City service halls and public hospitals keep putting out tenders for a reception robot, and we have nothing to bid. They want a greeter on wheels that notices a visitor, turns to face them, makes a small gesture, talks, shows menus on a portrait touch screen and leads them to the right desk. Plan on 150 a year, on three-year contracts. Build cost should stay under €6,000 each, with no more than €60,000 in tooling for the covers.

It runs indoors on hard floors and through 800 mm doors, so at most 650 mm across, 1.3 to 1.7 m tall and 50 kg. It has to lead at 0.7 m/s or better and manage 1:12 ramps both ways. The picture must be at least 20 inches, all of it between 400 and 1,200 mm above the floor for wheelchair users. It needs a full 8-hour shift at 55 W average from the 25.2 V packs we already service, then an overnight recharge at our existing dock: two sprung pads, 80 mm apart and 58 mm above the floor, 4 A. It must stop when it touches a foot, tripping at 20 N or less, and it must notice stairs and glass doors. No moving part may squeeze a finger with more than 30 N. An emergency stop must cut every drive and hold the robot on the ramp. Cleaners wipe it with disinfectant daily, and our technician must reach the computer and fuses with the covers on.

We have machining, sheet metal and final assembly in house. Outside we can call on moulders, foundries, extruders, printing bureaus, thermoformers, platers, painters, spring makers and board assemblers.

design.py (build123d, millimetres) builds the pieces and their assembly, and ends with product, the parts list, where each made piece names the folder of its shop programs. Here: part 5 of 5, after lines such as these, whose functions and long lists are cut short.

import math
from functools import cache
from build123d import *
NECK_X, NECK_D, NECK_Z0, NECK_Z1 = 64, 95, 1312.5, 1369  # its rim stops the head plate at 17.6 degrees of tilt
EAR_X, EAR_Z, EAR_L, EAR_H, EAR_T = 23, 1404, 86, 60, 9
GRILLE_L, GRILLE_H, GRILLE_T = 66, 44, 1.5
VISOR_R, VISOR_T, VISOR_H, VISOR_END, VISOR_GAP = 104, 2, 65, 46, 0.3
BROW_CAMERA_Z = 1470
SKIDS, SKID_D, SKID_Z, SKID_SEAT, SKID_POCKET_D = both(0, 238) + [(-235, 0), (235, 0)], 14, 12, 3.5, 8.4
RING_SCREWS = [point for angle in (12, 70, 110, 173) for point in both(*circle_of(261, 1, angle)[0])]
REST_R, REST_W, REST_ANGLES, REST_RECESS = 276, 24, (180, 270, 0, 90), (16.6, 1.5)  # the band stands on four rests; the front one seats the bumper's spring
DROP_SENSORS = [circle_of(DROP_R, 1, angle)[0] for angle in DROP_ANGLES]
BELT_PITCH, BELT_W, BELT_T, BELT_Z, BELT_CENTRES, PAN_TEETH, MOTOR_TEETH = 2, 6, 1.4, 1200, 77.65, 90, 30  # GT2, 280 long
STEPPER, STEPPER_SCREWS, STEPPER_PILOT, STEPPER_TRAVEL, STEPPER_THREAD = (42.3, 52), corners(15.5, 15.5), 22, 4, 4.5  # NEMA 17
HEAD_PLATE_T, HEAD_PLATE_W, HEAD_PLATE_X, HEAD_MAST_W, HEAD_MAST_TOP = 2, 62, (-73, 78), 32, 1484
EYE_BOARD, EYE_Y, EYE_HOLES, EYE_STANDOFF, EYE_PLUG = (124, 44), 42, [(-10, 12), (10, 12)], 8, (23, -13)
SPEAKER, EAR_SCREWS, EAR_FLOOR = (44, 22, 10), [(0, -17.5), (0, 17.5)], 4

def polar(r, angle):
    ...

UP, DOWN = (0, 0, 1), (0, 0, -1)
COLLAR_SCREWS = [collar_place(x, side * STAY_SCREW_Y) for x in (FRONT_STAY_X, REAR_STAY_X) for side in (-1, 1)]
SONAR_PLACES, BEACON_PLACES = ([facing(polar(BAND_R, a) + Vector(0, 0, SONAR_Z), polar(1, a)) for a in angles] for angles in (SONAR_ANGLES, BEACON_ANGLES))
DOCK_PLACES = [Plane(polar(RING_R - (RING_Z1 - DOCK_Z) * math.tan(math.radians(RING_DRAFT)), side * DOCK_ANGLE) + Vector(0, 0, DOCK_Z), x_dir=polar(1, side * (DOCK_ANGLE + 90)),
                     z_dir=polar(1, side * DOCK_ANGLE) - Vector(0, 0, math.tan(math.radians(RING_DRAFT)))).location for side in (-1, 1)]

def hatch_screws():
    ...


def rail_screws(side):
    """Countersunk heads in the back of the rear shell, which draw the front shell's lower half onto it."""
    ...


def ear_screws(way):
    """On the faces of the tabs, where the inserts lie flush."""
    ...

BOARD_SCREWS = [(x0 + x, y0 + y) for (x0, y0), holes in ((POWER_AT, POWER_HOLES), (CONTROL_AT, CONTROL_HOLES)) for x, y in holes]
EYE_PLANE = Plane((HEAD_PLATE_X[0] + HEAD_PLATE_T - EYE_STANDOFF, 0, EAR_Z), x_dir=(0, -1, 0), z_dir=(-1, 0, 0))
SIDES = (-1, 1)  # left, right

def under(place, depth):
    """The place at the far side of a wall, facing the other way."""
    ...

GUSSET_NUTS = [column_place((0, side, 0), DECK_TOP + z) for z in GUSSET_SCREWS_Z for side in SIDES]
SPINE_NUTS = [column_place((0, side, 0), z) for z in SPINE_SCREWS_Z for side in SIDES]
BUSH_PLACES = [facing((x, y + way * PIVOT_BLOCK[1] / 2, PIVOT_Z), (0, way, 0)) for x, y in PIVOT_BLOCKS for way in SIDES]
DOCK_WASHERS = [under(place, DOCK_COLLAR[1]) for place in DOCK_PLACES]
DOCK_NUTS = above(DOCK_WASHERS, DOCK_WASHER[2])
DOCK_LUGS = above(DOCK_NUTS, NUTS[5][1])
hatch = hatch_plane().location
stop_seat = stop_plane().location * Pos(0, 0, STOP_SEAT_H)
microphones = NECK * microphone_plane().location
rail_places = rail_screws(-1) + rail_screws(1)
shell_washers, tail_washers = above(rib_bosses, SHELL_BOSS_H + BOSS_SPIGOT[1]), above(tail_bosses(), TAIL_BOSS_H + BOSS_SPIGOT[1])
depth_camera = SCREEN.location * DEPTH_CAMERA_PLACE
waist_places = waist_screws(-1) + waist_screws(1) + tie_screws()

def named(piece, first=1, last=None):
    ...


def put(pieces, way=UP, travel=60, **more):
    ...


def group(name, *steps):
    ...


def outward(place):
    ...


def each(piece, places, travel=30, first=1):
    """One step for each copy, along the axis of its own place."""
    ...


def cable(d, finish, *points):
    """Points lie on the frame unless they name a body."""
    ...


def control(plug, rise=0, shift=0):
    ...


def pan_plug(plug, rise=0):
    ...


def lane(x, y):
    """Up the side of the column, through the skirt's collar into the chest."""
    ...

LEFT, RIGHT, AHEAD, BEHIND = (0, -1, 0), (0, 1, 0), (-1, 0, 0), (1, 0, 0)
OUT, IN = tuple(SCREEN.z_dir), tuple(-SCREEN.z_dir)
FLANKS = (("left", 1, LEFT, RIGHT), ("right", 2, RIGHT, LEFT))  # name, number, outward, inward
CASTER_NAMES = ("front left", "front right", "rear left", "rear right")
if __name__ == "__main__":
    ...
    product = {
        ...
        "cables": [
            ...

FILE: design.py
            cable(3, "grey rubber", control("encoder"), control("encoder", 60), *lane(10, -32), (6, 20, 1050), (8, BELT_CENTRES, 1170), (10, BELT_CENTRES, 1252), (26, BELT_CENTRES, 1266),
                  (NECK_X - STEPPER[0] / 2, BELT_CENTRES, 1266)),
            cable(4, "grey rubber", control("pan"), control("pan", 60), *lane(13, -42), (6, -55, 1050), (45, -85, 1130), pan_plug("control", 24), pan_plug("control")),
            cable(3, "grey rubber", pan_plug("motor"), pan_plug("motor", 14), (28, -50, 1182), (10, -30, 1212), (10, 15, 1244), (24, 62, 1248), (NECK_X - STEPPER[0] / 2, BELT_CENTRES - 8, 1248)),
            cable(2, "grey rubber", on_array(0, 28), ("head", (NECK_X - 14, 0, 1466)), ("head", (NECK_X - 34, 0, 1467)), ("head", (NECK_X - 54, 0, BROW_CAMERA_Z)), ("head", (NECK_X + HEAD_PLATE_X[0], 0, BROW_CAMERA_Z))),
            cable(2, "grey rubber", on_array(-12, 24), ("head", (NECK_X - 20, -18, 1425)), ("head", (NECK_X - 52, -EYE_PLUG[0], EAR_Z + EYE_PLUG[1] + 3)),
                  ("head", (NECK_X + EYE_PLANE.origin.X + 7, -EYE_PLUG[0], EAR_Z + EYE_PLUG[1]))),
            *(cable(2, "red rubber", on_array(side * 27, -12), ("head", (NECK_X + 32, side * 52, 1422)), ("head", (NECK_X + EAR_X, side * 84, EAR_Z)),
                    ("head", (NECK_X + EAR_X, side * (VISOR_R + EAR_T - GRILLE_T - 1 - SPEAKER[2]), EAR_Z))) for side in SIDES),
        ],
        "order": [
            {"put": ["Base plate-1"]},
            put(named("Caster post", 1, 8) + named("Guide post", 1, 2)), put(named("Post screw", 1, 10), DOWN, 20), put(named("Drop sensor", 1, len(DROP_SENSORS)), UP, 15),
            *(step for side, k, way, inward in FLANKS for step in (
                group(f"{side} pivot", [f"Pivot block-{k}"], *each("Pivot bush", BUSH_PLACES[2 * k - 2:2 * k], 20, 2 * k - 1), put(f"Pivot pin-{k}", inward, 50)),
                group(f"{side} drive", [f"Hub stator-{k}", f"Hub brake-{k}", f"Hub rotor-{k}", f"Tyre-{k}", *named("Hub bearing inner", 2 * k - 1, 2 * k), *named("Hub bearing outer", 2 * k - 1, 2 * k)],
                      put(f"{side.title()} swing arm-1", inward), put([f"Lead bush-{k}", *named("Hub screw", 4 * k - 3, 4 * k)], inward, 20), put(f"@{side} pivot", inward), put(f"Pivot screw-{k}", way, 25)),
                put(f"@{side} drive", UP, 100))),
            put(named("Pivot block screw", 1, 8), DOWN, 20), put(named("Wheel spring", 1, 2), UP, 40), put(named("Spring cap", 1, 2), UP, 40), put(named("Cap screw", 1, 2), UP, 55),
            *(step for k, name in enumerate(CASTER_NAMES, 1) for step in (
                group(f"{name} caster", [f"Caster stem-{k}", f"Caster fork-{k}", f"Caster wheel-{k}"], put(f"Caster bridge-{k}", UP, 30), put(f"Caster nut-{k}", UP, 20)), put(f"@{name} caster", UP, 120))),
            put(named("Bridge screw", 1, 8), UP, 25),
            group("ring", ["Bottom ring-1"], *(put(f"Band rest-{k}", polar(-1, angle), 20) for k, angle in enumerate(REST_ANGLES, 1)), *each("Dock contact", DOCK_PLACES), *each("Dock washer", DOCK_WASHERS),
                  *each("Dock nut", DOCK_NUTS), *each("Dock lug", DOCK_LUGS), *each("Dock spring washer", DOCK_LUGS), *each("Dock nut", DOCK_LUGS, first=3)),
            put("@ring", DOWN, 100), put(named("Ring guide", 1, len(RING_SCREWS)), DOWN, 10), put(named("Ring screw", 1, len(RING_SCREWS)), DOWN, 15),
            put(named("Skid", 1, len(SKIDS)), DOWN, 20), put(named("Skid screw", 1, len(SKIDS)), DOWN, 15),
            group("bumper switch", ["Bumper bracket-1"], put(["Bumper switch-1", "Bumper plunger-1"], BEHIND, 30), put("Bumper spring-1", AHEAD, 25)),
            {"put": ["@bumper switch"], "path": [[25, 0, 0], [0, 0, 100]]}, put(named("Bumper screw", 1, 2), UP, 15),
            group("strap", ["Battery strap-1"], put("Battery plug-1", UP, 25), put(named("Battery plug screw", 1, 2), DOWN, 15), put("Battery pad-1", DOWN, 100)), put("@strap", UP, 100), put(named("Strap screw", 1, 4), UP, 20),
            group("lidar", ["Lidar shelf-1"], put("Lidar-1"), put(named("Lidar screw", 1, 4), DOWN, 20)), put("@lidar", UP, 100), put(named("Shelf screw", 1, 4), UP, 15),
            put(named("Deck post", 1, 4), UP, 100), put(named("Foot screw", 1, 4), DOWN, 25),
            group("deck", ["Deck-1"], put(named("Board standoff", 1, len(BOARD_SCREWS)), DOWN, 20), put(named("Grommet", 1, 2), UP, 15), put("Column-1"), put("Column screw-1", DOWN, 35), put(named("Slot nut", 1, 2), UP, 760), put(named("Slot nut", 3, 4), UP, 700),
                  *({"put": [f"Gusset-{k}"], "path": [[0, 0, 20], [0, 60 * way[1], 0]]} for _, k, way, _ in FLANKS), put(named("Gusset foot screw", 1, 4), UP, 25),
                  put(named("Gusset nut", 1, 4), DOWN, 15), *each("Gusset screw", GUSSET_NUTS)),
            put("@deck"), put(named("Deck screw", 1, 4), UP, 25),
            put(["Power board-1", "Control board-1", "Computer-1", "Wheel driver-1", "Motor converter-1", "Antenna-1"]), put(named("Board screw", 1, len(BOARD_SCREWS)) + named("Unit screw", 1, 10), UP, 15),
            put(named("Cable holder", 1, 2), UP, 560), put(named("Cable holder", 3, 4), UP, 280), put(named("Slot nut", 5, 8), UP, 660), put(named("Slot nut", 9, 11), UP, 150), put("Seat pin-1", RIGHT),
            group("front stay", ["Front stay-1"], put(named("Clinch nut", 1, 2), outward(under(COLLAR_SCREWS[0], 0)), 10)), put("@front stay", AHEAD), put("Stay screw-1", AHEAD, 25),
            group("rear stay", ["Rear stay-1"], put(named("Clinch nut", 3, 4), outward(under(COLLAR_SCREWS[2], 0)), 10)), put("@rear stay", BEHIND), put("Stay screw-2", BEHIND, 25),
            put("Sensor window band-1", UP, 900), *each("Ultrasonic sensor", SONAR_PLACES), *each("Dock sensor", BEACON_PLACES),
            group("skirt", ["Skirt-1"], *each("Hatch insert", hatch_screws(), 12)), put("@skirt", UP, 850), *each("Collar screw", COLLAR_SCREWS),
            group("hatch", ["Service hatch-1"], put("Fan-1", outward(under(hatch, 0))), put([*named("Fan screw", 1, 4), "Main switch-1", "Charge socket-1", "Brake release switch-1"], outward(hatch), 40),
                  put([*named("Fan nut", 1, 4), "Socket nut-1", "Release switch nut-1"], outward(under(hatch, 0)), 30)),
            put("@hatch", outward(hatch), 80), *each("Hatch screw", hatch_screws()),
            group("spindle", ["Neck spindle-1"], put(["Pan bearing inner-2", "Pan bearing outer-2"], DOWN, 130)),
            group("neck drive", ["Top plate-1"], put(named("Pan board standoff", 1, 4), UP, 20), put(named("Clinch nut", 7, 8), RIGHT, 10), put(named("Clinch nut", 9, 10), LEFT, 10), put("Pan housing-1"),
                  put(named("Pan housing screw", 1, 2) + named("Stop sleeve", 1, 2), DOWN, 20), put(named("Stop screw", 1, 2), DOWN, 25),
                  put(["Pan bearing inner-1", "Pan bearing outer-1"], DOWN, 30), put("@spindle", UP, 130), put("Pan pulley-1", DOWN, 40),
                  put("Dog screw-1", LEFT, 25), put("Pan set screw-1", RIGHT, 15), put("Cable bush-1", DOWN, 15), put(["Stepper case-1", "Stepper rotor-1"], UP, 40), put(named("Stepper screw", 1, 4), DOWN, 15), put("Motor pulley-1", DOWN, 30), put("Pulley screw-1", BEHIND, 12),
                  # The endless belt is slipped over both pulleys, and the stepper drawn back in its slots to tighten it
                  {"put": ["Pan belt-1"], "in_place": "threaded"}, put("Pan board-1", DOWN, 20), put(named("Pan board screw", 1, 4), DOWN, 15)),
            *(step for side, k, way, inward in FLANKS for step in (
                group(f"{side} fin bearing", [f"Fin shaft-{k}"], put([f"Fin bearing inner-{k}", f"Fin bearing outer-{k}"], way, 50), put(f"Fin housing-{k}", inward, 20)),
                group(f"{side} fin servo", [f"Servo case-{k}", f"Servo horn-{k}"], put(f"Servo bracket-{k}", DOWN, 20), put(named("Servo screw", 4 * k - 3, 4 * k), DOWN, 15)))),

            group("chest", ["Chest tray-1"], put(named("Rib nut", 1, 4), RIGHT, 10), put(named("Rib nut", 5, 8), LEFT, 10), put(named("Tail standoff", 1, 2), OUT, 30),
                  put(["Display case-1", "Screen glass-1", "Touch panel-1"], OUT), put(named("Display screw", 1, 4), IN, 15),
                  group("camera", ["Camera hood-1"], put("Depth camera-1", outward(depth_camera)), put(named("Depth camera screw", 1, 2), outward(under(depth_camera, 0)), 15)),
                  put("@camera", OUT), put(named("Hood screw", 1, 2), IN, 15),
                  *(step for side, k, way, inward in FLANKS for step in (group(f"{side} spine", [f"{side.title()} spine-1"], put(f"Clinch nut-{k + 4}", inward, 10)), put(f"@{side} spine", IN))),
                  put(named("VESA screw", 1, 4), IN, 15),
                  *(step for side, k, way, inward in FLANKS for step in (
                      put(f"@{side} fin bearing", inward, 50), put(named("Fin housing screw", 3 * k - 2, 3 * k), way, 15), put(f"@{side} fin servo", inward, 40), put(named("Servo bracket screw", 2 * k - 1, 2 * k), way, 15),
                      put(named("Fin screw", 4 * k - 3, 4 * k), way, 60), put(f"Glow lamp-{k}", inward, 20))),
                  put("@neck drive", UP, 100), put(named("Top plate screw", 1, 2), LEFT, 15), put(named("Top plate screw", 3, 4), RIGHT, 15),
                  group("stop", ["Stop button seat-1"], put("Emergency stop button-1", outward(stop_seat), 60), put("Stop button nut-1", outward(under(stop_seat, 0)), 45)),
                  group("back", ["Rear shell-1"], put("@stop", outward(stop_seat), 60), put("Rear side panel-1", LEFT), put("Rear side panel-2", RIGHT),
                        put(named("Shell boss", 5, 6), RIGHT, 15), put(named("Shell boss", 7, 8), LEFT, 15), put(named("Tail boss", 1, 2), OUT, 30)),
                  put("@back", BEHIND, 260), *each("Shell washer", shell_washers[4:] + tail_washers, 15, 5), *each("Shell screw", shell_washers[4:], 25, 5), *each("Tail screw", tail_washers)),
            put("@chest", AHEAD, 260), *each("Spine screw", SPINE_NUTS), put("Screen gasket-1", OUT),
            *(group(f"{side} rail", [f"{side.title()} seam rail-1"], *each("Rail insert", rail_screws(way[1]), 15, 2 * k - 1)) for side, k, way, _ in FLANKS),
            group("front", ["Front shell-1"], put("@left rail", IN), put("@right rail", IN), put("Front side panel-1", LEFT), put("Front side panel-2", RIGHT), put("Camera window-1", OUT),
                  put(named("Shell boss", 1, 2), RIGHT, 15), put(named("Shell boss", 3, 4), LEFT, 15)),
            put("@front", OUT, 220), *each("Shell washer", shell_washers[:4], 15), *each("Shell screw", shell_washers[:4], 25), *each("Rail screw", rail_places, 15),
            put("Waist block-1", BEHIND), put("Block washer-1", BEHIND, 50), put("Block screw-1", BEHIND, 70), put("Waist pillar-1", LEFT, 20), put("Waist pillar-2", RIGHT, 20),
            group("left waist", ["Left waist-1"], put("Waist tie-1", RIGHT)), put("@left waist", LEFT, 320), put("Right waist-1", RIGHT, 220),
            put("Pillar screw-1", LEFT, 20), put("Pillar screw-2", RIGHT, 20), *each("Waist screw", waist_places, 20),
            *(step for side, k, way, inward in FLANKS for step in (
                group(f"{side} fin", [f"{side.title()} fin-1"], put(f"Fin plate-{k}", inward), put(named("Fin cover screw", 3 * k - 2, 3 * k), inward, 15)), put(f"@{side} fin", way), put(f"Fin lock screw-{k}", BEHIND))),
            put("Saddle-1", UP, 100), put(named("Saddle screw", 1, 3), UP, 15), put("Yoke-1"), put(named("Yoke screw", 1, 4), UP, 15), put("Cable bush-2", UP, 15),
            put(["Servo case-3", "Servo horn-3"]), put(named("Servo screw", 9, 12), BEHIND, 15), put("Cradle-1"), put(named("Cradle shim", 1, 2), AHEAD, 30), put(named("Cradle screw", 1, 4), LEFT, 15), put(named("Cradle screw", 5, 8), RIGHT, 15),
            put("Neck-1", UP, 110), put(named("Neck screw", 1, 2), UP, 15),
            group("chin", ["Chin-1"], *each("Ear insert", ear_screws(-1), 15)), group("crown", ["Crown-1"], *each("Ear insert", ear_screws(1), 15, 3)),
            group("face", ["Head plate-1"], put(named("Eye standoff", 1, 2), BEHIND, 15), put("Microphone stand-1", UP, 25), put(named("Microphone screw", 1, 2), DOWN, 15),
                  put(["Eye board-1", "Brow camera-1"], AHEAD, 20),
                  put(named("Head board screw", 1, 2), AHEAD, 15), put(named("Brow camera screw", 1, 2), BEHIND, 15), put("@chin", DOWN, 80), put(named("Chin screw", 1, 4), UP, 15)),
            put("@face", UP, 80), put(named("Head plate screw", 1, 4), UP, 15), put("Microphone array-1", outward(microphones), 20), put(named("Microphone screw", 3, 4), outward(microphones), 15),
            put("Microphone gasket-1", outward(microphones), 15),
            put("@crown", UP, 110), put("Visor-1", AHEAD, 220),
            *(step for _, k, way, _ in FLANKS for step in (put(f"Ear-{k}", way, 20), put(named("Ear screw", 2 * k - 1, 2 * k), way, 20), put(f"Speaker-{k}", way, 20), put(f"Ear grille-{k}", way, 20))),
            group("battery", ["Battery tray-1"], put("Battery-1", UP, 70), put(named("Pack screw", 1, 2), DOWN, 15)), put("@battery", DOWN, 100), put(named("Battery tray screw", 1, 4), DOWN, 15),
        ],
        "show": [
            {"move": {"roll": 600}, "seconds": 1.5},
            {"move": {"head pan": 50, "head tilt": 10}, "seconds": 1},
            {"move": {"head tilt": -12, "left fin": 45, "right fin": 45}, "seconds": 1},
            {"light": True, "seconds": 0.5},
            {"move": {"head pan": -40, "head tilt": 0, "left fin": 0}, "seconds": 1.2},
            {"move": {"roll": 1200, "head pan": 0, "right fin": 0}, "seconds": 1.5},
        ],
        "spec": {"grams": 45000, "size": [580, 580, 1500], "volts": 25.2, "watts": 55, "run_hours": 8},
    }
